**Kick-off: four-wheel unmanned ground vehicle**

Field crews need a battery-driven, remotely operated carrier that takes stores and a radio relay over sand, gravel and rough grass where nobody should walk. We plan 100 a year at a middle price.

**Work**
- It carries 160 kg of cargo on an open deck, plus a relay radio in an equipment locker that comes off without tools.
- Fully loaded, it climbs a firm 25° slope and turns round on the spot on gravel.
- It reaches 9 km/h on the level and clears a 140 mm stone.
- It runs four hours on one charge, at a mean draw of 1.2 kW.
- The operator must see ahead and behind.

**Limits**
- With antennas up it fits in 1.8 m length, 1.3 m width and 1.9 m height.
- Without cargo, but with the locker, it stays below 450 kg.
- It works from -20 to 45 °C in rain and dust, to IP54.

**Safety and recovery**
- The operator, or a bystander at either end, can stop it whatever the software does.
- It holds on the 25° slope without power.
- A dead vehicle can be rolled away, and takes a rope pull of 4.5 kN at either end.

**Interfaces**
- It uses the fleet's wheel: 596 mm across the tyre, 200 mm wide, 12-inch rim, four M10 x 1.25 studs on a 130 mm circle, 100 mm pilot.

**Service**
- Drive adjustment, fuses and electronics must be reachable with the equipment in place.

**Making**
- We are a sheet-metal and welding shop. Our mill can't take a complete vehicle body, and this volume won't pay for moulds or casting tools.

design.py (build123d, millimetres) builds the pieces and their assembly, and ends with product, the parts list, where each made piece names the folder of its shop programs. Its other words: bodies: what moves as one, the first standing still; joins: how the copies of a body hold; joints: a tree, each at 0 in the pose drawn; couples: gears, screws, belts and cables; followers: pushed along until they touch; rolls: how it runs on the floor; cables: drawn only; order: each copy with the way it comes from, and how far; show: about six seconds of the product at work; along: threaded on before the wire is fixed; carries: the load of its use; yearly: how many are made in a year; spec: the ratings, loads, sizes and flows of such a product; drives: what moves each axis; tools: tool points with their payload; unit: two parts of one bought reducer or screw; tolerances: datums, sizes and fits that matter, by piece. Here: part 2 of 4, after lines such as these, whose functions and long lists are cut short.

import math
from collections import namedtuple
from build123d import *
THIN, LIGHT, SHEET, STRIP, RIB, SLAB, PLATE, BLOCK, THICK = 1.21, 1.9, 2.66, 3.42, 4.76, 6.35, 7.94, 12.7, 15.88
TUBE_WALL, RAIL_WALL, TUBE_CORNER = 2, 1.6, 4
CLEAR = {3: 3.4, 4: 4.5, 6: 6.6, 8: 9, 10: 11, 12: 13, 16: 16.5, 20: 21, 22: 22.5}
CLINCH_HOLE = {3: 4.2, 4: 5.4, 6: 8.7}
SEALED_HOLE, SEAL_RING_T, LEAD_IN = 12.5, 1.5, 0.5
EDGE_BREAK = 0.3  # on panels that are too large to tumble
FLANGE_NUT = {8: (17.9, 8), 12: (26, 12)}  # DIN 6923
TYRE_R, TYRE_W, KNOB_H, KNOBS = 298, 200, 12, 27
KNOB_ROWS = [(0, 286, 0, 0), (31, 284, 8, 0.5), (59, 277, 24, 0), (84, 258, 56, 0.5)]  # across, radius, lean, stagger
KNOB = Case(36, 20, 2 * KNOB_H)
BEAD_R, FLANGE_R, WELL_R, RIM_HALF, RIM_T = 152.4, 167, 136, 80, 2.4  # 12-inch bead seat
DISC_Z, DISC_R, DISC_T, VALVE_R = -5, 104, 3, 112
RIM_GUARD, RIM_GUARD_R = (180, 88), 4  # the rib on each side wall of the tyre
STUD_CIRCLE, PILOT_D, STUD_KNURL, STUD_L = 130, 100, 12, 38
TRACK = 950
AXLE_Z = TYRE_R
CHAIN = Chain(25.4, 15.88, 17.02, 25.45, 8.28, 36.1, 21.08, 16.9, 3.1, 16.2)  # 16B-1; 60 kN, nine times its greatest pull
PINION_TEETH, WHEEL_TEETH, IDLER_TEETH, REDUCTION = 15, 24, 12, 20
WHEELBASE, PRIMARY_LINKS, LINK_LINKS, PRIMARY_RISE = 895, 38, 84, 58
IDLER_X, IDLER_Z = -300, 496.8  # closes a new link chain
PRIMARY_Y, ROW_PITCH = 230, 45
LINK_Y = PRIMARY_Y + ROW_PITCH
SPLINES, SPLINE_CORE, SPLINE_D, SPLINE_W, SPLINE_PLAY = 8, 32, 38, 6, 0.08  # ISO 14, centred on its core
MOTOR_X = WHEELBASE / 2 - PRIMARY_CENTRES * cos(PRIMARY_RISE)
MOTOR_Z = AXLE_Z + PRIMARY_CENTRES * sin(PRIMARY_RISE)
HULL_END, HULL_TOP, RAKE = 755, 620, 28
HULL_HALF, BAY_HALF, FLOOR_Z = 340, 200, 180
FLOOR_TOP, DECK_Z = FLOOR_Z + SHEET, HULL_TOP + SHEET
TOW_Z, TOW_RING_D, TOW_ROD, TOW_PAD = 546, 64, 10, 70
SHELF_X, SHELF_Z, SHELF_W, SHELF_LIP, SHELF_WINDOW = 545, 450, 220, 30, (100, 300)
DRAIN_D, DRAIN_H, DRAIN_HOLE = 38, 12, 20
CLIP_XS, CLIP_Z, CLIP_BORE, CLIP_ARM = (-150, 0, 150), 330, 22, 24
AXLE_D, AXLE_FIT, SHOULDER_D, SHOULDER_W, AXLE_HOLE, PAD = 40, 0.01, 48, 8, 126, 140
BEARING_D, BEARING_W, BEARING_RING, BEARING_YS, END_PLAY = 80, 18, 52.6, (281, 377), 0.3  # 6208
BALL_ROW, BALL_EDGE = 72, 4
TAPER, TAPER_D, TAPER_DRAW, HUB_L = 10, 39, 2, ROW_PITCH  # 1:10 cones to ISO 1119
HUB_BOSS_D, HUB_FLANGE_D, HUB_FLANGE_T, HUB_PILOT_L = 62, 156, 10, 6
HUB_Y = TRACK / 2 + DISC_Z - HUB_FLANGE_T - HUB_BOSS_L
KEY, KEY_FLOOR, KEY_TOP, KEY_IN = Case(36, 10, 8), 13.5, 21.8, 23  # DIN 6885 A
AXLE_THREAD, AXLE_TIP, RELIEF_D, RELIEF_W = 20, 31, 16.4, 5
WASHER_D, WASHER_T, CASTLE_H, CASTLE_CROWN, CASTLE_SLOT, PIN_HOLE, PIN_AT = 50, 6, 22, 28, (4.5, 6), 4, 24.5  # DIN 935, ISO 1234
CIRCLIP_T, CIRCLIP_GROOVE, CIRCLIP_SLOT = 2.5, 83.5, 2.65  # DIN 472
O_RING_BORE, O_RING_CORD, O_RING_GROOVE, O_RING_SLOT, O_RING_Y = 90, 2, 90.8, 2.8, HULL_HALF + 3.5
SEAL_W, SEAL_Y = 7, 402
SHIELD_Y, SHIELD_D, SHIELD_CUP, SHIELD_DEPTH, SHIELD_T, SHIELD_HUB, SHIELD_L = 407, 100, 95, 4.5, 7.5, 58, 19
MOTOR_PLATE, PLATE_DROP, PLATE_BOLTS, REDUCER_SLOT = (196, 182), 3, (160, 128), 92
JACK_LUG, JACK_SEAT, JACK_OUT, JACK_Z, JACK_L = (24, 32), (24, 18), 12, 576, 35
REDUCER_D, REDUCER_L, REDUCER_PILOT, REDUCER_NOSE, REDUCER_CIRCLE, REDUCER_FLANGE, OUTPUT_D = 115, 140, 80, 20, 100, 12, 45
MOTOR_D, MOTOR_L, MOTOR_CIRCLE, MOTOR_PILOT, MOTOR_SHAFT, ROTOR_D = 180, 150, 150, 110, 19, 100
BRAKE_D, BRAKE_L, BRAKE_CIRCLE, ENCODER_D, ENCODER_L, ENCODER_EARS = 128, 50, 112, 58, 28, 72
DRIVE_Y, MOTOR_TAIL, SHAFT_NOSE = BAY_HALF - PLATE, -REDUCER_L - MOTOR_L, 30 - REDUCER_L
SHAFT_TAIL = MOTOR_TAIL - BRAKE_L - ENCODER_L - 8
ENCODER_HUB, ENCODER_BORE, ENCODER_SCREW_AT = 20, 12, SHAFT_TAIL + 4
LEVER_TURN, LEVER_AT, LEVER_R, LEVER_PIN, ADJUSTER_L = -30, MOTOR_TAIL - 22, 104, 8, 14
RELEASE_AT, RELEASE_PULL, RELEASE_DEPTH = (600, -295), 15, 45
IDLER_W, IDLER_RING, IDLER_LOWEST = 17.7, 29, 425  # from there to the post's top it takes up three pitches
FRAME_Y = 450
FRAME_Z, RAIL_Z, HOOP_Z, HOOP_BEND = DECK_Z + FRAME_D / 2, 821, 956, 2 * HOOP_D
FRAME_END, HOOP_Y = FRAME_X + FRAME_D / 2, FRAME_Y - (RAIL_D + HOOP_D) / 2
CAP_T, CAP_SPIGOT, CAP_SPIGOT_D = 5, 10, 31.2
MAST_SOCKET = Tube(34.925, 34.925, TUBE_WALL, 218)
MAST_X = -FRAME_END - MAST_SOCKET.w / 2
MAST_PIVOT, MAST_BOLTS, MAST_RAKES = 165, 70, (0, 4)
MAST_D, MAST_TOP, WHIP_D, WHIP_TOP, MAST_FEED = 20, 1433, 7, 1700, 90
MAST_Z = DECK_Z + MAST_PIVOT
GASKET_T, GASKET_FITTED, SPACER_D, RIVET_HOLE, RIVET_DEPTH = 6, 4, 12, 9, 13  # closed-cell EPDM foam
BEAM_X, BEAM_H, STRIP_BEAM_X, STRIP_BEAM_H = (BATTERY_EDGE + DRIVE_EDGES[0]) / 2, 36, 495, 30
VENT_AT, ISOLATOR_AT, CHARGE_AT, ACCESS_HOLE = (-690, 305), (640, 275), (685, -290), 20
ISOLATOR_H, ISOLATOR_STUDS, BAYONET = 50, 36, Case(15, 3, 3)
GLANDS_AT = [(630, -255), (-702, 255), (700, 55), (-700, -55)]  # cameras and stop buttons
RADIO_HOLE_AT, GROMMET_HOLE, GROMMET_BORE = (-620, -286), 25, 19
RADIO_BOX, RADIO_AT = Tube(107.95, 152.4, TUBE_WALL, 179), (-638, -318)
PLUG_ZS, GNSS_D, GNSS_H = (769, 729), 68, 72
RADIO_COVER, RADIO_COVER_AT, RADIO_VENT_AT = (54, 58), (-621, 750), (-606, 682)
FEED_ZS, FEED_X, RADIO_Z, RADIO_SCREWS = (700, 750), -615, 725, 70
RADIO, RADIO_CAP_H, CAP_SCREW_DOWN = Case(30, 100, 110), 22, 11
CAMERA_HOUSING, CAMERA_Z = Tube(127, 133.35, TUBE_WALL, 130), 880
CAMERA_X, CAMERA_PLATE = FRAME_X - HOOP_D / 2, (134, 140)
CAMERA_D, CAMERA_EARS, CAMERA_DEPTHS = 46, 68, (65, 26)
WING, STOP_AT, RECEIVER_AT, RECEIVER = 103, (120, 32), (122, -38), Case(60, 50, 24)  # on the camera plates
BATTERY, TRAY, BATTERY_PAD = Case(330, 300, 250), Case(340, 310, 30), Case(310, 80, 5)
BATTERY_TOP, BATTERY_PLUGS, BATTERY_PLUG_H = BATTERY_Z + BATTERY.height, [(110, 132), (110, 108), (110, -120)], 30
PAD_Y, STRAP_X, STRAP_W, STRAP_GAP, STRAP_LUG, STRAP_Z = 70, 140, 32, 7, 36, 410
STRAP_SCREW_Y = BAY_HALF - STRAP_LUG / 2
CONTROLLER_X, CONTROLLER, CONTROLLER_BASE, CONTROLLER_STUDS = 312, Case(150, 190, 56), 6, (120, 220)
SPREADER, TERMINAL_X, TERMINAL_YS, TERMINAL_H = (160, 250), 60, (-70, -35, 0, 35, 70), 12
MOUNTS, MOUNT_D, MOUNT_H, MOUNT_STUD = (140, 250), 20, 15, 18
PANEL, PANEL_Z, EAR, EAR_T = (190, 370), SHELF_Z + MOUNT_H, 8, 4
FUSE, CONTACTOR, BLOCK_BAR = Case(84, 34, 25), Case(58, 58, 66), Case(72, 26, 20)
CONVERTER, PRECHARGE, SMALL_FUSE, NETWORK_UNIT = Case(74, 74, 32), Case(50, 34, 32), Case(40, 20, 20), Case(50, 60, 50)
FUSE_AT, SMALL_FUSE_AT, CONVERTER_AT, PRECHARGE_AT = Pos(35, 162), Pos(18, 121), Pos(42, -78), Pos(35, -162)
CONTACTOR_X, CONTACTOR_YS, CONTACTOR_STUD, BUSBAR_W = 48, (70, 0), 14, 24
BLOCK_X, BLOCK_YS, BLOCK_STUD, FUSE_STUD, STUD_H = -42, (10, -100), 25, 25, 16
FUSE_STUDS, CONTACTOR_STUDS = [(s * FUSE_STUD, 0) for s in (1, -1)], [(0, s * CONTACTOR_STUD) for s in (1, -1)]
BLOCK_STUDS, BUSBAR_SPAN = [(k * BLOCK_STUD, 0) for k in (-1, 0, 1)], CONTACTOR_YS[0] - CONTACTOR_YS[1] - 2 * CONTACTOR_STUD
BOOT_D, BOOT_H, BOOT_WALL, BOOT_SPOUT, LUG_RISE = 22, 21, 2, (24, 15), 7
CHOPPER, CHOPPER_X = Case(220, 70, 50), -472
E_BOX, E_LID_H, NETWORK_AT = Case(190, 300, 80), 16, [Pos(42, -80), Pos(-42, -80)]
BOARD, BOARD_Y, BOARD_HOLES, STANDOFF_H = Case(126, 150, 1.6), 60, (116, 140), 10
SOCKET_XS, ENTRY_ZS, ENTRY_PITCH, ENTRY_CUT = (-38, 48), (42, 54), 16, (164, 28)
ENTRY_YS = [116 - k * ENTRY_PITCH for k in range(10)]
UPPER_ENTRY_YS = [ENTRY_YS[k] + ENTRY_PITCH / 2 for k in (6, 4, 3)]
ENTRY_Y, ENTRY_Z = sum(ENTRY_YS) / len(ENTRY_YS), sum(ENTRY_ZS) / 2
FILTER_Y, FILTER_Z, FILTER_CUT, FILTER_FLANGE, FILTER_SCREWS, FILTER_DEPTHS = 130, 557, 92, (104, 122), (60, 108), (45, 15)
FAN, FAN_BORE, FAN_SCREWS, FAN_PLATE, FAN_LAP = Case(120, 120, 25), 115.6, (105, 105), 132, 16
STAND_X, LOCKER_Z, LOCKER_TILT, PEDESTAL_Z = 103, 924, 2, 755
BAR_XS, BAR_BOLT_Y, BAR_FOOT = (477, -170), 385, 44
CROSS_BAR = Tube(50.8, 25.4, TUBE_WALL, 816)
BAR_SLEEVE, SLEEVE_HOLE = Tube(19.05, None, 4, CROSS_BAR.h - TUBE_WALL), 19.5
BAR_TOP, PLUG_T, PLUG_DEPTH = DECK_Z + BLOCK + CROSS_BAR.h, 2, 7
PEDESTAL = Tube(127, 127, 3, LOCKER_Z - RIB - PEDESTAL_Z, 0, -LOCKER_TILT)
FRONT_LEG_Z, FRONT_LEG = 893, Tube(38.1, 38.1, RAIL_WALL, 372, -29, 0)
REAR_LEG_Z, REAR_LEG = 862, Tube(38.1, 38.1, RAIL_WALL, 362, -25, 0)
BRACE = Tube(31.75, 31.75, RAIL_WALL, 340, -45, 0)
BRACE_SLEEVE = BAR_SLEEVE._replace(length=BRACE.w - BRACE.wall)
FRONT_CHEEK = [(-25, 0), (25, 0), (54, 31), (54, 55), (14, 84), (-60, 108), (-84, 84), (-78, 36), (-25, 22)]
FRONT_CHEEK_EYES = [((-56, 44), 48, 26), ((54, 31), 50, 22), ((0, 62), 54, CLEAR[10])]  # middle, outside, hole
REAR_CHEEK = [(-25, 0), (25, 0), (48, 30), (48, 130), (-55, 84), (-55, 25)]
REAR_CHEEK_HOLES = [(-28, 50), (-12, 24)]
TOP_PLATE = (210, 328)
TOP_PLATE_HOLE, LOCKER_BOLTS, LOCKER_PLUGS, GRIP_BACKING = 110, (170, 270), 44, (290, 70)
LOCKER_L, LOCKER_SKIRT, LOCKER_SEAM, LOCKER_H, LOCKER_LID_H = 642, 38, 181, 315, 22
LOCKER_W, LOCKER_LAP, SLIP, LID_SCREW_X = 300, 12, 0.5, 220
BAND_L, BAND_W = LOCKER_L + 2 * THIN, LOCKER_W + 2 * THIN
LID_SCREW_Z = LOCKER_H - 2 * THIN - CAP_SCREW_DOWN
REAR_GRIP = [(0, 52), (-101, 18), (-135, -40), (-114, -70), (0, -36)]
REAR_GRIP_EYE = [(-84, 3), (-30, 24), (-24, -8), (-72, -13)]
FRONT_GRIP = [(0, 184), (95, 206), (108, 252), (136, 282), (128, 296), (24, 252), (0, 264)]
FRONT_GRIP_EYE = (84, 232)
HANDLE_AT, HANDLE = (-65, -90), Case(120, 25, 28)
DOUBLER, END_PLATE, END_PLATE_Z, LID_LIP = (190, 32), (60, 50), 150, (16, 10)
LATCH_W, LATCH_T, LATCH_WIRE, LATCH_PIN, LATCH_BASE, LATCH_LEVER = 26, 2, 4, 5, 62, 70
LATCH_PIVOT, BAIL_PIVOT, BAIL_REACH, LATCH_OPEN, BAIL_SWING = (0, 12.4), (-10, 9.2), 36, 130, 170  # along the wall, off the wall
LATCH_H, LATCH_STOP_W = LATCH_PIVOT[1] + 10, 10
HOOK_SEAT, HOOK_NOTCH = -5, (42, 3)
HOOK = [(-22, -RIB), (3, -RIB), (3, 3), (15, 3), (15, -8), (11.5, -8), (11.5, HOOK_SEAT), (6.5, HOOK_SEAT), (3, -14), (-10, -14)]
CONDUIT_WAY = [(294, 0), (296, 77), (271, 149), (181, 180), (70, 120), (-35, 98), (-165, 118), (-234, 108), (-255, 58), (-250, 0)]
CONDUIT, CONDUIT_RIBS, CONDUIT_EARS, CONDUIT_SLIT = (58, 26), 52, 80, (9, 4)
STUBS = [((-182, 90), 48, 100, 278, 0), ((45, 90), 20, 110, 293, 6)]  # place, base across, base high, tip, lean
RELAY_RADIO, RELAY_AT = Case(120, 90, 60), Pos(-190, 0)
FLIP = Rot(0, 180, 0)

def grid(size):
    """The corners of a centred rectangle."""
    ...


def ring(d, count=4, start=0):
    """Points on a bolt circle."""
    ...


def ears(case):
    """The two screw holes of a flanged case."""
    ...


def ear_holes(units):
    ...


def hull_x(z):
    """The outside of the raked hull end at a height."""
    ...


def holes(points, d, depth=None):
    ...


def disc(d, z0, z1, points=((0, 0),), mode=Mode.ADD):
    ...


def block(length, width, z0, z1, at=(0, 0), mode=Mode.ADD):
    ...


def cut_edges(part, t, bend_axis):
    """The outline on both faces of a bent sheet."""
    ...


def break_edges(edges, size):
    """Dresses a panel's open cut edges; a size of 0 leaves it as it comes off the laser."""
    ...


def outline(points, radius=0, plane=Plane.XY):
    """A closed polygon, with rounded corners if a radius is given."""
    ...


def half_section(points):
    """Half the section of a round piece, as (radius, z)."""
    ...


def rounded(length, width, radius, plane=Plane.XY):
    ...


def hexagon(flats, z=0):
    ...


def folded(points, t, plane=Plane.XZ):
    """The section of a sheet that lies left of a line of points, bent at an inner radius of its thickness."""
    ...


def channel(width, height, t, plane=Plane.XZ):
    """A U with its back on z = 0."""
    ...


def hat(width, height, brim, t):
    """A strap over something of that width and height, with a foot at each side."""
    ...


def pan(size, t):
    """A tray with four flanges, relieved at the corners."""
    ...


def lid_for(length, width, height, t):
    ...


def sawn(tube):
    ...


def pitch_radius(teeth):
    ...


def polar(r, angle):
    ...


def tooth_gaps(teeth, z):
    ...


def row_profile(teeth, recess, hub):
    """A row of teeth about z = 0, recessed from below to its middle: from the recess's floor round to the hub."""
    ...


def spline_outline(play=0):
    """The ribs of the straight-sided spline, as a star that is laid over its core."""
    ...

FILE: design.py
def make_controller_board():
    with BuildPart() as board:
        block(BOARD.length, BOARD.width, 0, BOARD.height)
        holes(grid(BOARD_HOLES), 3.2)
    return board.part


# ======================================================== Stand and locker

def bar_holes():
    return [Pos(CROSS_BAR.length / 2 + s * BAR_BOLT_Y, 0, CROSS_BAR.h / 2) for s in (1, -1)]


def make_cross_bar():
    with BuildPart() as bar:
        add(sawn(CROSS_BAR))
        holes(bar_holes(), CLEAR[10])
        holes(bar_holes(), SLEEVE_HOLE, 2 * TUBE_WALL)
    return bar.part


def make_bar_sleeve():  # keeps the bolt from crushing the cross bar
    return sawn(BAR_SLEEVE)


def make_bar_foot():
    with BuildPart() as foot:
        extrude(rounded(BAR_FOOT, BAR_FOOT, 6), BLOCK)
        Hole(CLEAR[12] / 2)
    return foot.part


def make_pedestal():
    with BuildPart() as pedestal:
        add(sawn(PEDESTAL))
        holes([(REAR_LEG_Z - PEDESTAL_Z, 0, -PEDESTAL.h / 2)], GROMMET_HOLE, 2 * PEDESTAL.wall)
    return pedestal.part


def make_front_leg():
    with BuildPart() as leg:
        add(sawn(FRONT_LEG))
        holes([FRONT_LEG_AT.inverse() * LEG_BOLT], CLEAR[10])
    return leg.part


def make_rear_leg():
    return sawn(REAR_LEG)


def make_brace():
    with BuildPart() as brace:
        add(sawn(BRACE))
        holes([BRACE_BOLT], CLEAR[10])
        holes([BRACE_BOLT * up(BRACE.w / 2)], SLEEVE_HOLE, 2 * BRACE.wall)
    return brace.part


def make_brace_sleeve():  # keeps the bolt from crushing the brace
    return sawn(BRACE_SLEEVE)


def make_front_cheek():
    with BuildPart() as cheek:
        extrude(outline(FRONT_CHEEK), RIB)
        for middle, outside, _ in FRONT_CHEEK_EYES:
            disc(outside, 0, RIB, [middle])
        for middle, _, hole in FRONT_CHEEK_EYES:
            holes([middle], hole)
    return cheek.part


def make_rear_cheek():
    with BuildPart() as cheek:
        extrude(outline(REAR_CHEEK), RIB)
        holes(REAR_CHEEK_HOLES, 16)
    return cheek.part


def make_top_plate(edge_break=EDGE_BREAK):
    with BuildPart() as plate:
        extrude(rounded(*TOP_PLATE, 8), RIB)
        Hole(TOP_PLATE_HOLE / 2)
        for s in (1, -1):  # for the latches' bails
            block(HOOK_NOTCH[0], TOP_PLATE[1] - LOCKER_W - 2 * HOOK_NOTCH[1], 0, RIB, (0, s * TOP_PLATE[1] / 2), Mode.SUBTRACT)
        break_edges(plate.edges().filter_by(Plane.XY), edge_break)
        holes(grid(LOCKER_BOLTS), CLEAR[6])
    return plate.part


def make_latch_hook():
    with BuildPart() as hook:
        extrude(outline(HOOK), RIB)
    return hook.part


def make_locker_floor():
    with BuildPart() as floor:
        extrude(rounded(LOCKER_L - 2 * THIN, LOCKER_W - 2 * THIN, 8), LIGHT)
        holes(grid(LOCKER_BOLTS), CLEAR[10])  # over the heads of the locating screws
        holes(ear_holes([(RELAY_AT, RELAY_RADIO)]), CLEAR[4])
        holes(ring(LOCKER_PLUGS, 2, 90), CLEAR[16])
    return floor.part


def make_locker_wall(edge_break=EDGE_BREAK):
    """One long side and half of each end; Y is up in the locker."""
    with BuildPart() as wall:
        extrude(channel(LOCKER_L, LOCKER_W / 2, THIN, Plane.XZ.offset(LOCKER_SKIRT)),
                LOCKER_SKIRT + LOCKER_SEAM + LOCKER_LAP, dir=(0, 1, 0))
        block(TOP_PLATE[0] + 6, LOCKER_SKIRT, 0, THIN, (0, -LOCKER_SKIRT / 2), Mode.SUBTRACT)
        break_edges(cut_edges(wall, THIN, Axis.Y).filter_by(lambda edge: edge.center().Y < THIN), edge_break)
    return wall.part


def make_wall_doubler():
    length, height = DOUBLER
    with BuildPart() as doubler:
        block(length, height, 0, LIGHT, (0, height / 2))
        block(LATCH_W + 6, 24, 0, LIGHT, (0, height), Mode.SUBTRACT)
    return doubler.part


def make_end_plate():
    with BuildPart() as plate:
        extrude(rounded(*END_PLATE, 6), STRIP)
    return plate.part


def make_locker_band(edge_break=EDGE_BREAK):
    with BuildPart() as band:
        extrude(channel(BAND_L, BAND_W / 2, THIN), LOCKER_H - 2 * THIN - LOCKER_SEAM, dir=(0, 1, 0))
        break_edges(cut_edges(band, THIN, Axis.Y).filter_by(Plane.XZ), edge_break)
        holes([(s * LID_SCREW_X, LID_SCREW_Z - LOCKER_SEAM) for s in (1, -1)], CLINCH_HOLE[4])
    return band.part


def conduit_screws():
    return [(x, s * CONDUIT_EARS / 2) for x, _ in (CONDUIT_WAY[0], CONDUIT_WAY[-1]) for s in (1, -1)]


def make_locker_lid(edge_break=EDGE_BREAK):
    """It lies on its back, turned over about X."""
    with BuildPart() as lid:
        add(pan(lid_for(BAND_L, BAND_W, LOCKER_LID_H, THIN), THIN))
        break_edges(lid.edges().filter_by_position(Axis.Z, LOCKER_LID_H / 2, LOCKER_LID_H + THIN), edge_break)
        holes([Pos(s * LID_SCREW_X, 0, LOCKER_H - LID_SCREW_Z) * Rot(90, 0, 0) for s in (1, -1)], 5)
        holes([(x, -y) for (x, y), *_ in STUBS], CLEAR[16])
        holes(conduit_screws(), CLEAR[4])
    return lid.part


def make_lid_lip(edge_break=EDGE_BREAK):
    reach, drop = LID_LIP
    with BuildPart() as lip:
        extrude(folded([(0, drop), (0, 0), (reach, 0)], THIN), BAND_W / 2, both=True)
        break_edges(cut_edges(lip, THIN, Axis.Y), edge_break)
    return lip.part


def make_lid_handle():
    with BuildPart() as handle:
        extrude(hat(HANDLE.length, HANDLE.height - SHEET, 22, SHEET), HANDLE.width / 2, both=True)
    return handle.part


def make_grip_backing():  # spreads a hand's force over the thin end wall
    with BuildPart() as backing:
        extrude(rounded(*GRIP_BACKING, 6), SHEET)
    return backing.part


def make_rear_grip():
    with BuildPart() as grip:
        extrude(outline(REAR_GRIP), RIB)
        fillet(grip.edges().filter_by(Axis.Z).sort_by(Axis.X)[:3], 16)
        extrude(outline(REAR_GRIP_EYE, 5), RIB, mode=Mode.SUBTRACT)
    return grip.part


def make_front_grip():
    with BuildPart() as grip:
        extrude(outline(FRONT_GRIP), RIB)
        fillet(grip.edges().filter_by(Axis.Z).sort_by(Axis.X)[2:], 4)
        holes([FRONT_GRIP_EYE], 20)
    return grip.part


# ======================================================== Bought: wheels and drive

def make_tyre():
    crown, half, casing = TYRE_R - KNOB_H, TYRE_W / 2, 7
    with BuildPart() as tyre:
        with BuildSketch(Plane.XZ):
            with BuildLine():
                for inset in (0, casing):
                    shoulder = (270 - inset, 72 - inset / 2)
                    ThreePointArc((shoulder[0], -shoulder[1]), (crown - inset, 0), shoulder)
                    for s in (1, -1):
                        ThreePointArc((shoulder[0], s * shoulder[1]), (218, s * (half - inset)), (FLANGE_R + 1, s * (RIM_HALF - inset)))
                for s in (1, -1):  # the beads
                    Polyline((FLANGE_R + 1, s * RIM_HALF), (BEAD_R + 3, s * RIM_HALF), (BEAD_R, s * (RIM_HALF - 3)),
                             (BEAD_R, s * (RIM_HALF - 2 * casing)), (FLANGE_R + 1, s * (RIM_HALF - casing)))
            make_face()
            with Locations(*[(RIM_GUARD[0], s * RIM_GUARD[1]) for s in (1, -1)]):
                Circle(RIM_GUARD_R)
        revolve()
        with Locations(*[Rot(0, 0, (k + stagger) * 360 / KNOBS) * Pos(r, 0, s * z) * Rot(0, 90 - s * lean, 0)
                         for z, r, lean, stagger in KNOB_ROWS for s in ((1, -1) if z else (1,)) for k in range(KNOBS)]):
            Box(KNOB.width, KNOB.length, KNOB.height + 2)
        Cylinder(TYRE_R, 2 * TYRE_W, mode=Mode.INTERSECT)
    return tyre.part


def make_rim():
    side = [(WELL_R, 44), (BEAD_R, 58), (BEAD_R, RIM_HALF), (FLANGE_R, RIM_HALF), (FLANGE_R, RIM_HALF + 10)]
    dish = [(PILOT_D / 2, DISC_Z), (DISC_R, DISC_Z), (WELL_R - RIM_T + 0.2, 20), (WELL_R - RIM_T + 0.2, 40)]
    with BuildPart() as rim:
        revolve(folded([(r, -z) for r, z in side[::-1]] + side, RIM_T))
        revolve(folded(dish, DISC_T))
        holes(ring(STUD_CIRCLE), CLEAR[10])
        disc(11, -2, 45, ring(2 * VALVE_R, 1, -40))  # the valve
    return rim.part


def make_wheel_stud():
    with BuildPart() as stud:
        disc(18, 0, 4)
        disc(STUD_KNURL + 0.04, 1 - HUB_FLANGE_T, 0)
        disc(10, -HUB_FLANGE_T - STUD_L, 0)
        chamfer(stud.edges().sort_by(Axis.Z)[0], 1)
    return stud.part


def make_wheel_nut():
    with BuildPart() as nut:
        extrude(hexagon(17), 14)
        disc(22, 0, 2.5)
        Hole(10 / 2)
    return nut.part


def make_bearing_outer_ring():
    with BuildPart() as outer:
        disc(BEARING_D, 0, BEARING_W)
        chamfer(outer.edges().filter_by(GeomType.CIRCLE), 1)
        Hole(BEARING_RING / 2 + 0.05)
        disc(BALL_ROW + 0.1, BALL_EDGE - 0.05, BEARING_W - BALL_EDGE + 0.05, mode=Mode.SUBTRACT)
        holes([(0, 0, 0), (0, 0, BEARING_W)], BEARING_D - 10, 0.6)  # the seals lie a little deep
    return outer.part


def make_bearing_inner_ring():
    with BuildPart() as inner:
        disc(BEARING_RING, 0, BEARING_W)
        disc(BALL_ROW, BALL_EDGE, BEARING_W - BALL_EDGE)  # the balls
        Hole(AXLE_D / 2)
        chamfer(inner.edges().filter_by(GeomType.CIRCLE).group_by(SortBy.RADIUS)[0], 1)
    return inner.part


def make_circlip():
    r = CIRCLIP_GROOVE / 2
    with BuildPart() as clip:
        disc(CIRCLIP_GROOVE, 0, CIRCLIP_T)
        holes([(0, -1.4)], CIRCLIP_GROOVE - 11.2)  # it thins toward its lugs
        block(22, 6, 0, CIRCLIP_T, (0, 6 - r))
        block(10, r, 0, CIRCLIP_T, (0, -r), Mode.SUBTRACT)
        holes([(s * 8, 6 - r) for s in (1, -1)], 3)
    return clip.part


def make_shaft_seal():
    r, out = AXLE_D / 2, BEARING_D / 2
    with BuildPart() as seal:
        revolve(half_section([(out - 0.8, 0), (out, 0.7), (out, SEAL_W - 0.7), (out - 0.8, SEAL_W), (out - 3, SEAL_W), (out - 3, 2),
                              (r + 2.5, 2), (r + 2.5, 6.6), (r + 1.6, 6.6), (r, 5), (r + 1.4, 2), (r, 0.5), (r + 1.5, 0)]))
    return seal.part


def make_o_ring():
    with BuildPart() as o_ring:
        Torus((O_RING_BORE + O_RING_CORD) / 2, O_RING_CORD / 2)
    return o_ring.part


def make_key():
    with BuildPart() as key:
        with BuildSketch():
            SlotOverall(KEY.length, KEY.width)
        extrude(amount=KEY.height)
    return key.part


def make_idler_sprocket():
    rim = row_profile(IDLER_TEETH, 0, 0)[3:7]
    with BuildPart() as idler:
        revolve(half_section([(0, rim[0][1]), *rim, (0, rim[-1][1])]))
        extrude(tooth_gaps(IDLER_TEETH, 0), CHAIN.tooth / 2, both=True, mode=Mode.SUBTRACT)
        Hole(IDLER_RING / 2 + 0.05)
    return idler.part


def chain_way(wheels, links, turn):
    """The pins of a chain that runs anticlockwise round wheels (middle, teeth), of which the first has a tooth gap at the
    angle turn; and the angle of a tooth gap on each of the others."""
    runs = []
    for (a, first), (b, second) in zip(wheels, wheels[1:] + wheels[:1]):
        span, step = b - a, pitch_radius(first) - pitch_radius(second)
        normal = math.degrees(math.atan2(span.Y, span.X) - math.acos(step / span.length))
        runs.append((a + polar(pitch_radius(first), normal), normal, math.sqrt(span.length ** 2 - step ** 2), b, second))
    wraps = [(after[1] - run[1]) % 360 * run[4] / 360 for run, after in zip(runs, runs[1:] + runs[:1])]
    pitch = sum(run[2] for run in runs) / (links - sum(wraps))
    pins, turns, lead = [], [], (turn - runs[0][1]) * wheels[0][1] / 360 % 1
    for (start, normal, length, middle, teeth), wrap in zip(runs, wraps):
        pins += [start + polar((lead + k) * pitch, normal + 90) for k in range(math.ceil(length / pitch - lead))]
        lead = (lead - length / pitch) % 1
        turns.append(normal + lead * 360 / teeth)
        pins += [middle + polar(pitch_radius(teeth), turns[-1] + k * 360 / teeth) for k in range(math.ceil(wrap - lead))]
        lead = (lead - wrap) % 1
    return pins, turns[:-1]


def make_chain(pins):
    def link(inside, outside, pin_d, pin_l):
        with BuildPart() as part:
            with BuildSketch():
                SlotCenterToCenter(CHAIN.pitch, CHAIN.height)
            extrude(amount=outside / 2, both=True)
            Box(3 * CHAIN.pitch, 2 * CHAIN.height, inside, mode=Mode.SUBTRACT)
            disc(pin_d, -pin_l / 2, pin_l / 2, ring(CHAIN.pitch, 2))
            if pin_d > CHAIN.pin:
                holes(ring(CHAIN.pitch, 2), CHAIN.pin + 0.2)
        return part.part.solid()

    links = (link(CHAIN.inside, CHAIN.inner, CHAIN.roller, CHAIN.inside),
             link(CHAIN.inner + 0.1, CHAIN.inner + 0.1 + 2 * CHAIN.plate, CHAIN.pin, CHAIN.width))
    return Part(Compound([links[k % 2].moved(Location((p + q) / 2, (0, 0, math.degrees(math.atan2(q.Y - p.Y, q.X - p.X)))))
                          for k, (p, q) in enumerate(zip(pins, pins[1:] + pins[:1]))]).wrapped)


def make_reducer_housing():
    """The drive set's pieces share one origin, the reducer's output face."""
    with BuildPart() as housing:
        disc(REDUCER_D, -REDUCER_L, 0)
        disc(MOTOR_D - 10, -REDUCER_L, REDUCER_FLANGE - REDUCER_L)
        disc(REDUCER_PILOT - 0.03, 0, REDUCER_NOSE)
        chamfer(housing.edges().sort_by(Axis.Z)[-1], LEAD_IN)
        disc(95, -REDUCER_L, -40, mode=Mode.SUBTRACT)  # the ring gear
        disc(MOTOR_PILOT, -REDUCER_L, 4 - REDUCER_L, mode=Mode.SUBTRACT)
        Hole(OUTPUT_D / 2 + 0.05)
        holes(ring(REDUCER_CIRCLE, start=45), 10, 22)
        holes(ring(MOTOR_CIRCLE, start=45), CLEAR[8])
    return housing.part


def make_reducer_output():
    with BuildPart() as output:
        disc(92, SHAFT_NOSE + 5, -40.1)  # the planet carriers
        disc(OUTPUT_D, -45, PINION_AT)
        disc(SPLINE_CORE - 0.02, 0, PINION_AT + HUB_L - 1)
        chamfer(output.edges().sort_by(Axis.Z)[-1], 1)
        extrude(outline(spline_outline(SPLINE_PLAY), plane=Plane.XY.offset(PINION_AT)), HUB_L - 3)
        holes([(0, 0, PINION_AT + HUB_L)], 12, 28)
        disc(14.1, SHAFT_NOSE, SHAFT_NOSE + 31, mode=Mode.SUBTRACT)
    return output.part


def make_reducer_sun():
    with BuildPart() as sun:
        disc(40, 6 - REDUCER_L, SHAFT_NOSE + 4.9)
        disc(14, SHAFT_NOSE, SHAFT_NOSE + 30)
        disc(MOTOR_SHAFT, -REDUCER_L, SHAFT_NOSE, mode=Mode.SUBTRACT)
        block(6, 6, -REDUCER_L, SHAFT_NOSE, (MOTOR_SHAFT / 2 - 0.3, 0), Mode.SUBTRACT)
    return sun.part


def outlet(d, r, z):
    """A lead's gland on the underside of a drive set's piece."""
    with Locations((0, r, z)):
        Cylinder(d / 2, 24, rotation=(90, 0, 0))


def make_motor_stator():
    with BuildPart() as stator:
        disc(MOTOR_D, MOTOR_TAIL, -REDUCER_L)
        with BuildSketch(Plane.XY.offset(MOTOR_TAIL + 12)):  # cooling ribs
            with PolarLocations(MOTOR_D / 2, 23, 115, 324):
                Rectangle(14, 12)
        extrude(amount=MOTOR_L - 24, mode=Mode.SUBTRACT)
        disc(MOTOR_PILOT - 0.03, -REDUCER_L, 3 - REDUCER_L)
        for y in PHASE_YS:
            outlet(20, MOTOR_D / 2, y - DRIVE_Y)
        outlet(12, MOTOR_D / 2, HALL_Y - DRIVE_Y)
        disc(ROTOR_D + 1.6, MOTOR_TAIL + 20, -REDUCER_L - 20, mode=Mode.SUBTRACT)
        holes([(0, 0, MOTOR_TAIL)], 25.1)
        holes([(*p, -REDUCER_L) for p in ring(MOTOR_CIRCLE, start=45)], 8, 18)
        holes([(*p, MOTOR_TAIL) for p in ring(BRAKE_CIRCLE, 3, 30)], 6, 14)
    return stator.part


def make_motor_rotor():
    with BuildPart() as rotor:
        disc(ROTOR_D, MOTOR_TAIL + 35, -REDUCER_L - 35)
        disc(32, MOTOR_TAIL + 20.1, -REDUCER_L - 20.1)
        disc(25, MOTOR_TAIL, -REDUCER_L)
        disc(MOTOR_SHAFT, MOTOR_TAIL - BRAKE_L, SHAFT_NOSE)
        disc(ENCODER_BORE, SHAFT_TAIL, MOTOR_TAIL)
        for z in (7 - REDUCER_L, MOTOR_TAIL - 22):  # keys for sun and brake
            block(6, 6, z, z + 20, (MOTOR_SHAFT / 2 - 0.5, 0))
    return rotor.part


def make_brake_body():
    with BuildPart() as body:
        disc(BRAKE_D, MOTOR_TAIL - BRAKE_L, MOTOR_TAIL)
        outlet(10, BRAKE_D / 2, BRAKE_Y - DRIVE_Y)
        with Locations(Rot(0, 0, LEVER_TURN)):  # the release's cable bracket and pivots
            block(LEVER_R + 7, 14, MOTOR_TAIL - BRAKE_L, MOTOR_TAIL - BRAKE_L + 4, ((LEVER_R + 7) / 2, 0))
            disc(10, MOTOR_TAIL - BRAKE_L - ADJUSTER_L, MOTOR_TAIL - BRAKE_L, [(LEVER_R, 0)])
            holes([(LEVER_R, 0, LEVER_AT)], 5.5)
            with Locations((0, 0, LEVER_AT)):
                Cylinder(LEVER_PIN / 2, BRAKE_D + 14, rotation=(90, 0, 0))
        disc(98, MOTOR_TAIL - 17, MOTOR_TAIL - 7, mode=Mode.SUBTRACT)
        holes([(0, 0, MOTOR_TAIL)], 40)
        holes([(*p, MOTOR_TAIL) for p in ring(BRAKE_CIRCLE, 3, 30)], CLEAR[6])
        holes([(*p, MOTOR_TAIL - BRAKE_L) for p in ring(ENCODER_EARS, 2)], 4, 9)
    return body.part


def make_brake_lever():
    """The yoke of the hand release, which rocks about Y."""
    with BuildPart() as lever:
        disc(BRAKE_D + 12, -7, 7)
        split(bisect_by=Plane.YZ.offset(-LEVER_PIN))
        block(LEVER_R + 7, 14, -3, 3, ((LEVER_R + 7) / 2, 0))
        Hole(BRAKE_D / 2 + 2)
        holes([Rot(90, 0, 0)], LEVER_PIN + 0.1)
    return lever.part


def make_release_guide():
    return make_fitting((12, -RELEASE_DEPTH, 0), (16, -10, 0), (22, 0, 6), bore=6.1)


def make_release_handle():
    with BuildPart() as handle:
        disc(6, 5 - RELEASE_DEPTH, 6)
        disc(12, 6, 24)
        extrude(rounded(12, 56, 5, Plane.XY.offset(24)), 11)
    return handle.part


def make_brake_disc():
    with BuildPart() as rotor:
        disc(95, MOTOR_TAIL - 16.85, MOTOR_TAIL - 7.15)
        disc(36, MOTOR_TAIL - 23, MOTOR_TAIL - 1)
        holes([(0, 0, MOTOR_TAIL)], MOTOR_SHAFT)
        block(6, 6, MOTOR_TAIL - 23, MOTOR_TAIL, (MOTOR_SHAFT / 2 - 0.3, 0), Mode.SUBTRACT)
    return rotor.part


def make_encoder_body():
    face = MOTOR_TAIL - BRAKE_L
    with BuildPart() as body:
        disc(ENCODER_D, face - ENCODER_L, face)
        extrude(rounded(ENCODER_EARS + 12, 14, 5, Plane.XY.offset(face)), -2)
        outlet(10, ENCODER_D / 2 + 8, ENCODER_Y - DRIVE_Y)
        holes([(0, 0, face)], ENCODER_HUB + 0.2)
        disc(44, face - 14, face - 10, mode=Mode.SUBTRACT)
        holes([(*p, face) for p in ring(ENCODER_EARS, 2)], CLEAR[4])
    return body.part


def make_encoder_disc():
    face = MOTOR_TAIL - BRAKE_L
    with BuildPart() as hub:
        disc(ENCODER_HUB, SHAFT_TAIL, face)
        disc(42, face - 13, face - 11)
        holes([(0, 0, face)], ENCODER_BORE)
        holes([radial(ENCODER_HUB / 2, ENCODER_SCREW_AT)], 4, ENCODER_HUB / 4)
    return hub.part


# ======================================================== Bought: electrics and fittings

def make_battery():
    with BuildPart() as battery:
        block(BATTERY.length, BATTERY.width, 0, BATTERY.height)
        fillet(battery.edges(), 6)
        disc(22, BATTERY.height, BATTERY.height + BATTERY_PLUG_H, BATTERY_PLUGS)
        for x in (-100, 60):  # handles
            block(16, 100, BATTERY.height, BATTERY.height + 36, (x, 0))
            block(16, 80, BATTERY.height, BATTERY.height + 26, (x, 0), Mode.SUBTRACT)
    return battery.part


def make_motor_controller():
    with BuildPart() as unit:
        extrude(rounded(CONTROLLER.length, SPREADER[1] - 10, 8), CONTROLLER_BASE)
        extrude(rounded(CONTROLLER.length, CONTROLLER.width, 8), CONTROLLER.height)
        with Locations(*[(x, 0, CONTROLLER.height) for x in range(-62, -10, 10)]):  # fins
            Box(6, CONTROLLER.width, 24, mode=Mode.SUBTRACT)
        disc(18, CONTROLLER.height, CONTROLLER.height + TERMINAL_H, [(TERMINAL_X, y) for y in TERMINAL_YS])
        disc(14, CONTROLLER.height, CONTROLLER.height + TERMINAL_H, [(20, HALL_Y)])
        with Locations((0, 0, CONTROLLER.height / 2)):  # CAN and encoder sockets
            Cylinder(8, CONTROLLER.width + 2 * TERMINAL_H, rotation=(90, 0, 0))
        holes(grid(CONTROLLER_STUDS), 7.5)
    return unit.part


def make_case(case, studs=(), radius=4, screw=4):
    """A bought unit with two fixing ears and M8 terminal studs."""
    with BuildPart() as unit:
        extrude(rounded(case.length, case.width, radius), case.height)
        extrude(rounded(case.length + 2 * EAR + 12, 16, 5), EAR_T)
        holes(ears(case), CLEAR[screw])
        if studs:
            disc(8, case.height, case.height + STUD_H, studs)
    return unit.part


def make_terminal_boot():
    """It grips the flange of a terminal's nut; the cable leaves along X."""
    reach, width = BOOT_SPOUT
    with BuildPart() as boot:
        disc(BOOT_D, 0, BOOT_H)
        block(reach, width, 0, BOOT_H, (reach / 2, 0))
        disc(FLANGE_NUT[8][0] - 0.3, 0, BOOT_H - BOOT_WALL, mode=Mode.SUBTRACT)
        block(reach, width - 2 * BOOT_WALL, 0, BOOT_H - BOOT_WALL, (reach / 2, 0), Mode.SUBTRACT)
    return boot.part


def make_busbar_boot():
    with BuildPart() as boot:
        extrude(rounded(BUSBAR_W + 2 * BOOT_WALL, BUSBAR_SPAN + BUSBAR_W + 2 * BOOT_WALL, 6), BOOT_H)
        extrude(rounded(BUSBAR_W + 0.6, BUSBAR_SPAN + BUSBAR_W + 0.6, 4), SHEET, mode=Mode.SUBTRACT)
        disc(FLANGE_NUT[8][0] - 0.3, 0, BOOT_H - BOOT_WALL, ring(BUSBAR_SPAN, 2, 90), Mode.SUBTRACT)
    return boot.part


def make_filter(depth):
    """A louvred filter whose flange lies on the hull's outside, z = 0; X is down. Its mat and fan are inside"""
    with BuildPart() as unit:
        extrude(rounded(*FILTER_FLANGE, 6), EAR_T)
        extrude(rounded(FILTER_CUT - 0.5, FILTER_CUT - 0.5, 8), -depth)
        with Locations(*[(x, 0, EAR_T) for x in range(-35, 36, 10)]):
            Box(7, FILTER_CUT - 12, 4 * EAR_T, mode=Mode.SUBTRACT)
        disc(FILTER_CUT - 6, -depth, 6 - depth, mode=Mode.SUBTRACT)
        holes(grid(FILTER_SCREWS), CLEAR[4])
    return unit.part


def make_motor_fan():
    """It blows along Z; frame, hub and blades are drawn as one"""
    with BuildPart() as fan:
        extrude(rounded(FAN.length, FAN.width, 6), FAN.height)
        Hole(FAN_BORE / 2)
        disc(44, 0, FAN.height)
        with Locations(*[Rot(0, 0, 360 * k / 7) * Pos(37, 0, FAN.height / 2 - 2) * Rot(35, 0, 0) for k in range(7)]):
            Box(36, 26, 1.2)
        for size in ((FAN.length, 4), (4, FAN.width)):  # struts
            block(*size, FAN.height - 3, FAN.height)
        holes(grid(FAN_SCREWS), CLEAR[4])
    return fan.part


def make_radio():
    """Its back lies on z = 0."""
    with BuildPart() as radio:
        extrude(rounded(RADIO.width, RADIO.height, 5), RADIO.length)
        holes(ring(RADIO_SCREWS, 2), 4, 9)
    return radio.part


def make_camera(depth):
    with BuildPart() as camera:
        extrude(rounded(CAMERA_D + 12, CAMERA_EARS + 14, 12), EAR_T)
        disc(CAMERA_D, -depth, 26)
        disc(CAMERA_D - 10, 22, 26, mode=Mode.SUBTRACT)
        holes(ring(CAMERA_EARS, 2, 90), CLEAR[4])
    return camera.part


def make_fitting(*steps, bore=0):
    """A round panel fitting, as (diameter, from, to) along its axis; the panel's face is z = 0."""
    with BuildPart() as fitting:
        for d, z0, z1 in steps:
            disc(d, z0, z1)
        chamfer(fitting.edges().sort_by(Axis.Z)[-1], 1.5)
        if bore:
            Hole(bore / 2)
    return fitting.part


def make_gnss_antenna():
    with BuildPart() as antenna:
        disc(GNSS_D, GNSS_H - 20, GNSS_H)
        fillet(antenna.edges().sort_by(Axis.Z)[-1], 12)
        disc(36, GNSS_H - 32, GNSS_H - 20)
        disc(24, 0, GNSS_H - 32)
        disc(16, -10, 0)
    return antenna.part


def make_stub_antenna(base_d, base_h, tip, lean):
    with BuildPart() as antenna:
        disc(16, -10, 0)
        disc(26, 0, 4)
        disc(base_d, 0, base_h)
        chamfer(antenna.edges().sort_by(Axis.Z)[-1], 3)
        with Locations(Pos(0, 0, base_h - 5) * Rot(0, lean, 0)):
            disc(9, 0, tip - base_h + 5)
    return antenna.part

def make_antenna_mast():
    with BuildPart() as mast:
        disc(MAST_D, 0, MAST_TOP - MAST_Z)
        chamfer(mast.edges().sort_by(Axis.Z)[-1], 4)
        extrude(rounded(MAST_D + 1, MAST_SOCKET.h - 2 * TUBE_WALL - 0.6, 3), 54, both=True)
        with Locations((MAST_D / 2, 0, MAST_FEED)):  # the N socket
            Cylinder(7, 20, rotation=(0, 90, 0))
        holes([Pos(0, 0, s * MAST_BOLTS / 2) * Rot(90, 0, 0) for s in (1, -1)], CLEAR[6])
        holes([(0, 0, MAST_TOP - MAST_Z)], WHIP_D, 20)
    return mast.part


def make_isolator():
    with BuildPart() as isolator:
        extrude(rounded(60, 60, 10), -ISOLATOR_H)
        disc(22, 0, 14)
        disc(8, -ISOLATOR_H - STUD_H, -ISOLATOR_H, ring(ISOLATOR_STUDS, 2))
        disc(10, 2, 14, mode=Mode.SUBTRACT)
        disc(BAYONET.length + 1, 2, 2.1 + BAYONET.height, mode=Mode.SUBTRACT)  # the key locks with a quarter turn
        block(BAYONET.width + 0.4, BAYONET.length + 0.4, 2, 14, mode=Mode.SUBTRACT)
    return isolator.part


def make_isolator_key():
    with BuildPart() as key:
        disc(9.9, 2, 20)
        block(BAYONET.length, BAYONET.width, 2, 2 + BAYONET.height)
        extrude(rounded(50, 12, 4, Plane.XY.offset(18)), 16)
    return key.part


def make_stop_contacts():
    with BuildPart() as contacts:
        disc(34, -28, -10)
        disc(22, -18, -10, mode=Mode.SUBTRACT)
    return contacts.part


def make_cable_entry():
    with BuildPart() as entry:
        extrude(rounded(*ENTRY_CUT, 4), -LIGHT)
        extrude(rounded(ENTRY_CUT[0] + 8, ENTRY_CUT[1] + 8, 6), 3)
        extrude(rounded(ENTRY_CUT[0] + 2, ENTRY_CUT[1] + 2, 5, Plane.XY.offset(-LIGHT)), -2)
        holes([(y - ENTRY_Y, z - ENTRY_Z) for ys, z in zip((ENTRY_YS, UPPER_ENTRY_YS), ENTRY_ZS) for y in ys], 5.5)
    return entry.part


def make_grommet(panel):
    with BuildPart() as grommet:
        for z in (0, -panel - 2):
            disc(GROMMET_HOLE + 6, z, z + 2)
        fillet(grommet.edges(), 0.8)
        disc(GROMMET_HOLE, -panel, 0)
        Hole(GROMMET_BORE / 2)
        fillet(grommet.edges().filter_by(GeomType.CIRCLE).filter_by(lambda e: abs(e.radius - GROMMET_BORE / 2) < 0.01), 0.4)
    return grommet.part


def make_cable_clip():
    with BuildPart() as clip:
        block(14, CLIP_ARM + 8, 0, 2.5, (0, CLIP_ARM / 2 - 4))
        with Locations(Pos(0, CLIP_ARM, CLIP_BORE / 2 + 2.5) * Rot(0, 90, 0)):
            Cylinder(CLIP_BORE / 2 + 2, 14)
            Cylinder(CLIP_BORE / 2 - 0.1, 14, mode=Mode.SUBTRACT)
        Hole(CLEAR[6] / 2)
    return clip.part


def make_tube_plug(tube, bore=0):
    with BuildPart() as plug:
        extrude(rounded(tube.w - 0.4, tube.h - 0.4, TUBE_CORNER), PLUG_T)
        extrude(rounded(tube.w - 2 * tube.wall, tube.h - 2 * tube.wall, TUBE_CORNER), -PLUG_DEPTH)
        block(tube.w - 2 * tube.wall - 5, tube.h - 2 * tube.wall - 5, -PLUG_DEPTH, 0, mode=Mode.SUBTRACT)
        if bore:
            Hole(bore / 2)
    return plug.part


def make_rubber_mount():
    with BuildPart() as mount:
        disc(MOUNT_D, 0, MOUNT_H)
        disc(6, -MOUNT_STUD, MOUNT_H + MOUNT_STUD)
    return mount.part


def across(d, width, at, mode=Mode.ADD):
    """A pin or hole along Y."""
    with Locations((at[0], 0, at[1])):
        Cylinder(d / 2, width, rotation=(90, 0, 0), mode=mode)


def make_toggle_latch():
    """The latch's base. Its three pieces share one origin, on the wall under the lever's pivot; the bail reaches along X."""
    width, ear = LATCH_W - 2 * LATCH_T - 0.3, 15
    with BuildPart() as base:
        block(LATCH_BASE + ear / 2, width, 0, LATCH_T, ((ear / 2 - LATCH_BASE) / 2, 0))
        block(ear, width, 0, LATCH_PIVOT[1])
        across(ear, width, LATCH_PIVOT)
        block(ear, width - 2 * LATCH_T, LATCH_T, 2 * ear, mode=Mode.SUBTRACT)
        across(LATCH_PIN, LATCH_W + 1, LATCH_PIVOT)
        block(LATCH_T, LATCH_STOP_W, 0, LATCH_H - LATCH_T, (-LATCH_BASE / 2, 0))  # the lever's stop past centre
    return base.part


def make_latch_lever():
    top, tail = LATCH_H, -LATCH_LEVER
    side = [(8, 4), (8, top), (tail, top), (tail, top - LATCH_T), (tail + 20, top - 2 * LATCH_T), (-15, 4)]
    with BuildPart() as lever:
        extrude(outline(side, 0.8, Plane.XZ), LATCH_W / 2, both=True)
        block(3 * LATCH_LEVER, LATCH_W - 2 * LATCH_T, 0, top - LATCH_T, mode=Mode.SUBTRACT)
        block(20, LATCH_W - 2 * LATCH_T, 0, top, (10, 0), Mode.SUBTRACT)
        across(LATCH_PIN + 0.1, LATCH_W, LATCH_PIVOT, Mode.SUBTRACT)
        across(LATCH_WIRE + 0.1, LATCH_W, BAIL_PIVOT, Mode.SUBTRACT)
    return lever.part


def make_latch_bail():
    (x, z), side, end = BAIL_PIVOT, LATCH_W / 2 + LATCH_WIRE, BAIL_REACH + LATCH_WIRE / 2
    half = [(x, LATCH_W / 2 - LATCH_T, z), (x, side, z), (end, side, z)]
    with BuildPart() as bail:
        with BuildLine() as path:
            FilletPolyline(*half, *[(u, -v, w) for u, v, w in half[::-1]], radius=0.8 * LATCH_WIRE)
        with BuildSketch(Plane(half[0], z_dir=(0, 1, 0))):
            Circle(LATCH_WIRE / 2)
        sweep(path=path.line)
    return bail.part


def make_conduit():
    """A flat ribbed hose that twists a quarter turn; it is solid and gives the outline only"""
    way = Edge.make_spline([Vector(x, 0, z + 1) for x, z in CONDUIT_WAY], [Vector(0, 0, 1), Vector(0, 0, -1)])
    sections, slits = [], []
    for k in range(2 * CONDUIT_RIBS + 1):
        u, rib = k / (2 * CONDUIT_RIBS), 7 * (k % 2 - 1)
        twist = 90 * min(max((u - 0.12) / 0.3, 0), 1)
        plane = Plane(facing(way @ u, Y, way % u) * Rot(0, 0, twist))
        a, b = (CONDUIT[0] + rib) / 2, (CONDUIT[1] + rib) / 2
        half = [(a, 5 - b), (a, b - 5), (a - 5, b), (5 - a, b)]
        sections.append(outline(half + [(-x, -y) for x, y in half], plane=plane).face())
        slits += [plane.location] * (k % 2 == 0 and 0.3 < u < 0.97)
    with BuildPart() as conduit:
        loft(sections, ruled=True)
        with Locations(*slits):
            Box(CONDUIT_SLIT[0], CONDUIT[1], CONDUIT_SLIT[1], mode=Mode.SUBTRACT)
        for (x, _), length in zip((CONDUIT_WAY[0], CONDUIT_WAY[-1]), CONDUIT[::-1]):
            block(length + 10, CONDUIT_EARS + 14, 0, EAR_T, (x, 0))
        holes(conduit_screws(), CLEAR[4], 2 * EAR_T)
    return conduit.part


def make_ring_bolt(d, length, outside, rod):
    with BuildPart() as bolt:
        disc(d, -length, 0)
        disc(2.2 * d, 0, rod * 0.7)
        with Locations((0, 0, outside / 2 + 0.3 * rod)):
            Torus((outside - rod) / 2, rod / 2, rotation=(90, 0, 0))
    return bolt.part


# ======================================================== Bought: fasteners

FLATS = {4: 7, 6: 10, 8: 13, 10: 16, 12: 18, 16: 20, 20: 30, 22: 27}


def make_bolt(d, length):  # ISO 4017
    with BuildPart() as bolt:
        extrude(hexagon(FLATS[d]), {6: 4, 10: 6.4, 12: 7.5, 20: 12.5}[d])
        disc(d, -length, 0)
    return bolt.part


def make_flange_bolt():  # DIN 6921 M10 x 25
    with BuildPart() as bolt:
        extrude(hexagon(15), 9.2)
        disc(22.3, 0, 2)
        disc(10, -25, 0)
    return bolt.part


def make_cap_screw(d, length):  # ISO 4762
    head, key = {4: (7, 3), 6: (10, 5), 8: (13, 6), 10: (16, 8)}[d]
    with BuildPart() as screw:
        disc(head, 0, d)
        disc(d, -length, 0)
        extrude(hexagon(key, d), -0.55 * d, mode=Mode.SUBTRACT)
    return screw.part


def make_button_screw(d, length):  # ISO 7380
    head, high, key = {3: (5.7, 1.65, 2), 4: (7.6, 2.2, 2.5), 6: (10.5, 3.3, 4)}[d]
    with BuildPart() as screw:
        disc(head, 0, high)
        fillet(screw.edges().sort_by(Axis.Z)[-1], 0.85 * high)
        disc(d, -length, 0)
        extrude(hexagon(key, high), -0.6 * high, mode=Mode.SUBTRACT)
    return screw.part


def make_set_screw(d, length):  # ISO 4026
    with BuildPart() as screw:
        disc(d, -length, 0)
        chamfer(screw.edges().sort_by(Axis.Z)[0], 0.6)
        extrude(hexagon(d / 2), -0.4 * length, mode=Mode.SUBTRACT)
    return screw.part


def make_stud(d, length):
    with BuildPart() as stud:
        disc(d, 0, length)
    return stud.part


def make_lock_nut(d):  # ISO 10511
    body, high = {4: (3.2, 5), 6: (5.2, 7)}[d]
    with BuildPart() as nut:
        extrude(hexagon(FLATS[d]), body)
        disc(0.9 * FLATS[d], body, high)
        Hole(d / 2)
    return nut.part


def make_flange_nut(d):  # DIN 6923
    flange, high = FLANGE_NUT[d]
    with BuildPart() as nut:
        extrude(hexagon(FLATS[d]), high)
        disc(flange, 0, 0.15 * d)
        Hole(d / 2)
    return nut.part


def make_castle_nut():  # DIN 935
    width, depth = CASTLE_SLOT
    with BuildPart() as nut:
        extrude(hexagon(FLATS[AXLE_THREAD]), CASTLE_H - depth)
        disc(CASTLE_CROWN, 0, CASTLE_H)
        with Locations(*[Rot(0, 0, turn) for turn in (30, 90, 150)]):
            block(FLATS[AXLE_THREAD], width, CASTLE_H - depth, CASTLE_H, mode=Mode.SUBTRACT)
        Hole(AXLE_THREAD / 2)
    return nut.part


def make_split_pin():  # ISO 1234, with its legs bent round the nut's crown
    r = CASTLE_CROWN / 2
    with BuildPart() as pin:
        with Locations(up(-r) * Rot(0, 90, 0)):
            Cylinder(r + 1.7, 3.2)
            Hole(r)
        split(bisect_by=Plane.XY.offset(-1.7 * r), keep=Keep.BOTTOM)
        disc(3.6, -CASTLE_CROWN - 1, 1)
        with Locations((0, 0, 3.2)):
            Torus(2.65, 0.9, rotation=(0, 90, 0))
    return pin.part


def make_blind_nut():
    """A closed rivet nut, whose tall head stops the hatch on its gasket."""
    with BuildPart() as nut:
        disc(SPACER_D, 0, GASKET_FITTED)
        disc(RIVET_HOLE, -RIVET_DEPTH, 0)
        holes([(0, 0)], 6, RIVET_DEPTH - 1.5)
    return nut.part


def make_plain_nut(d, high=4, flats=None):
    with BuildPart() as nut:
        extrude(hexagon(flats or FLATS[d]), high)
        Hole(d / 2)
    return nut.part


def make_washer(bore, d, t):
    with BuildPart() as washer:
        disc(d, 0, t)
        Hole(bore / 2)
    return washer.part


def make_clinch_nut(d):
    outside, high = {4: (7.9, 2), 6: (11, 4)}[d]
    with BuildPart() as nut:
        disc(outside, 0, high)
        disc(CLINCH_HOLE[d], -0.9, 0)
        Hole(d / 2)
    return nut.part


def make_drain_plug():  # DIN 908
    with BuildPart() as plug:
        disc(21, 0, 3)
        disc(16, -DRAIN_H, 0)
        extrude(hexagon(8, 3), -7.5, mode=Mode.SUBTRACT)
    return plug.part


# ======================================================== Places

def at(frames, *places):
    """Each of the places in each of the frames."""
    return [frame * place for frame in frames for place in places]


def up(z):
    return Pos(0, 0, z)


def on(points, z=0, turn=Location()):
    return [Pos(x, y, z) * turn for x, y in points]


def radial(r, z, turn=0):
    """A place on a round piece's side, with Z pointing outward."""
    return Rot(0, 0, turn) * Pos(r, 0, z) * Rot(0, 90, 0)


def facing(origin, x, z):
    return Plane(origin, x_dir=x, z_dir=z).location


def far_end(tube):
    return facing((tube.length, 0, 0), Y, X)


X, Y, Z = Vector(1, 0, 0), Vector(0, 1, 0), Vector(0, 0, 1)
SIDES = [Location(), Rot(0, 0, 180)]  # left and right, or front and rear
OUTWARD, UPRIGHT_PLATE = Rot(-90, 0, 0), Rot(90, 0, 0)

# The chains lie in the frame OUTWARD, whose Y is down. Each wheel is turned so that the rollers lie in its gaps.
NEAR_WHEEL, FAR_WHEEL = [(Vector(s * WHEELBASE / 2, -AXLE_Z), WHEEL_TEETH) for s in (1, -1)]
PINION, IDLER = (Vector(MOTOR_X, -MOTOR_Z), PINION_TEETH), (Vector(IDLER_X, -IDLER_Z), IDLER_TEETH)
NEAR_TURN = -90
PRIMARY_PINS, (PINION_TURN,) = chain_way([NEAR_WHEEL, PINION], PRIMARY_LINKS, NEAR_TURN)
LINK_PINS, (FAR_GAP, IDLER_TURN) = chain_way([PINION, FAR_WHEEL, IDLER], LINK_LINKS, PINION_TURN)
FAR_TURN = NEAR_TURN + math.remainder(FAR_GAP - NEAR_TURN, 360 / WHEEL_TEETH)

# The axles in the order front left, rear left, rear right, front right; the first of each side is the near one.
SEATS = at(SIDES, *[Pos(s * WHEELBASE / 2, 0, AXLE_Z) * OUTWARD for s in (1, -1)])
AXLES = [seat * Rot(0, 0, turn) for seat, turn in zip(SEATS, 2 * [NEAR_TURN, FAR_TURN])]
AXLE_ENDS = [up(PRIMARY_Y) * Rot(180, 0, 0), up(HUB_Y + HUB_L)]
WHEELS, HUBS, SHIELDS, TIPS = at(AXLES, up(TRACK / 2)), at(AXLES, up(HUB_Y)), at(AXLES, up(SHIELD_Y)), at(AXLES, *AXLE_ENDS)
BEARINGS = [up(y) for y in BEARING_YS]

PINION_AT, JACK_X = PRIMARY_Y - DRIVE_Y, MOTOR_X + PLATE_BOLTS[0] / 2
DRIVES = at(SIDES, Pos(MOTOR_X, DRIVE_Y, MOTOR_Z) * OUTWARD)
OUTPUTS = at(DRIVES, Rot(0, 0, PINION_TURN))
PINIONS = at(OUTPUTS, up(PINION_AT))
PHASE_YS, HALL_Y, BRAKE_Y, ENCODER_Y = (-35, 0, 35), -70, -133, -164  # where the leads leave the left drive set
PLATE_FIXINGS = at(DRIVES, *on(grid(PLATE_BOLTS), 0, FLIP))
JACKS = at(SIDES, Pos(JACK_X, BAY_HALF + JACK_OUT))
IDLERS = at(SIDES, Pos(IDLER_X, LINK_Y, IDLER_Z) * OUTWARD)
BRAKE_LEVERS, RELEASES = at(DRIVES, up(LEVER_AT) * Rot(0, 0, LEVER_TURN)), at(SIDES, Pos(*RELEASE_AT, DECK_Z))
FAN_X, FAN_Y = BEAM_X - RIB / 2, DRIVE_Y - REDUCER_L - MOTOR_L / 2
FANS = at(SIDES, facing((FAN_X, FAN_Y, MOTOR_Z), Y, X))

TOWS = at(SIDES, Pos(hull_x(TOW_Z), 0, TOW_Z) * Rot(0, 90 + RAKE, 0))
FILTERS = at(SIDES, *[Pos(hull_x(FILTER_Z), s * FILTER_Y, FILTER_Z) * Rot(0, 90 + RAKE, 0) for s in (1, -1)])
SHELVES = at(SIDES, Pos(SHELF_X, 0, SHELF_Z))
CLIPS = at(SIDES, *[Pos(x, BAY_HALF, CLIP_Z + CLIP_ARM) * OUTWARD * FLIP for x in CLIP_XS])
CONTROLLERS = at(SIDES, Pos(CONTROLLER_X, 0, FLOOR_TOP))
CHOPPER_AT = Pos(CHOPPER_X, 0, FLOOR_TOP) * Rot(0, 0, 90)
FLOOR_STUDS = at(CONTROLLERS, *on(grid(CONTROLLER_STUDS), -SHEET)) + at([CHOPPER_AT], *on(ears(CHOPPER), -SHEET))
STRAPS, STRAP_SCREWS = on(ring(2 * STRAP_X, 2), 0, Rot(0, 0, 90)), grid((2 * STRAP_X, 2 * STRAP_SCREW_Y))
ACCESS_AT = [(SHELF_X + x, y) for x, y in grid(MOUNTS)[2:]]  # over the two nuts of the power panel that no hatch reaches
RAIL_CAPS = [facing((FRAME_END - CAP_T, s * FRAME_Y, RAIL_Z), Z, X) for s in (1, -1)]
MASTS = [Pos(MAST_X, s * FRAME_Y, MAST_Z) * Rot(0, -rake, 0) for s, rake in zip((-1, 1), MAST_RAKES)]
MAST_FIXINGS = [mast * Pos(0, 0, k * MAST_BOLTS / 2) * turn for mast, turn in zip(MASTS, (UPRIGHT_PLATE, OUTWARD)) for k in (1, -1)]
CAMERAS = at(SIDES, facing((CAMERA_X, 0, CAMERA_Z), Y, X))
STOPS, RECEIVER_PLACE = at(CAMERAS, Pos(*STOP_AT)), CAMERAS[1] * Pos(*RECEIVER_AT, -SHEET) * FLIP
HOUSING_X = CAMERA_X - SHEET - CAMERA_HOUSING.length
CAMERA_LEAD_AT = GLANDS_AT[0][0] - HOUSING_X

RADIO_BOX_AT = facing((*RADIO_AT, DECK_Z), Z, Y)
RADIO_TOP = DECK_Z + RADIO_BOX.length + GASKET_FITTED + THIN
RADIO_BACK, RADIO_FRONT = RADIO_AT[0] - RADIO_BOX.w / 2, RADIO_AT[0] + RADIO_BOX.w / 2
PLUGS = [facing((RADIO_FRONT, RADIO_AT[1] - 25, z), Y, X) for z in PLUG_ZS]
FEEDS = [facing((FEED_X, RADIO_AT[1] + RADIO_BOX.h / 2, z), X, Y) for z in FEED_ZS]
RADIO_COVER_PLACE, RADIO_VENT = [facing((x, RADIO_AT[1] - RADIO_BOX.h / 2, z), X, -Y) for x, z in (RADIO_COVER_AT, RADIO_VENT_AT)]
RADIO_FIXINGS = at([facing((RADIO_BACK, RADIO_AT[1], RADIO_Z), Y, -X)], *on(ring(RADIO_SCREWS, 2)))
CAP_SCREWS = at([Pos(*RADIO_AT, DECK_Z)], *[radial(RADIO_BOX.w / 2 + SLIP + THIN, RADIO_BOX.length - CAP_SCREW_DOWN, a) for a in (0, 180)])

PANEL_AT, E_BOX_AT = Pos(SHELF_X, 0, PANEL_Z + SLAB), Pos(-SHELF_X, 0, PANEL_Z)
CONTACTORS_AT = [Pos(CONTACTOR_X, y) for y in CONTACTOR_YS]
BLOCKS_AT = [Pos(BLOCK_X, y) * Rot(0, 0, 90) for y in BLOCK_YS]
PANEL_UNITS = [(FUSE_AT, FUSE), (SMALL_FUSE_AT, SMALL_FUSE), (CONVERTER_AT, CONVERTER), (PRECHARGE_AT, PRECHARGE),
               *[(p, CONTACTOR) for p in CONTACTORS_AT], *[(p, BLOCK_BAR) for p in BLOCKS_AT]]
BUSBAR_AT = PANEL_AT * Pos(CONTACTOR_X, sum(CONTACTOR_YS) / 2, CONTACTOR.height)
PANEL_STUDS = at([PANEL_AT], *at([FUSE_AT], *on(FUSE_STUDS, FUSE.height)), *at(BLOCKS_AT, *on(BLOCK_STUDS, BLOCK_BAR.height)),
                 *[place * Pos(*stud, CONTACTOR.height) for place, stud in zip(CONTACTORS_AT, CONTACTOR_STUDS)])
LUG_TURNS = (90, 180, *[90] * 6, 0, 180)  # each cable leaves its lug along X
LUGS = (at([Pos(*ISOLATOR_AT)], *on(ring(ISOLATOR_STUDS, 2), HULL_TOP - ISOLATOR_H, Rot(0, 0, 90) * FLIP))
        + [stud * Rot(0, 0, turn) for stud, turn in zip(PANEL_STUDS, LUG_TURNS)])
ENTRY_AT = facing((E_BOX.length / 2, ENTRY_Y, ENTRY_Z), Y, X)
BOARD_AT = E_BOX_AT * Pos(0, BOARD_Y, STANDOFF_H)

LOCKER = Pos(STAND_X, 0, LOCKER_Z) * Rot(0, LOCKER_TILT, 0)
LOCKER_SIDES, LID = at([LOCKER], *SIDES), LOCKER * up(LOCKER_H)
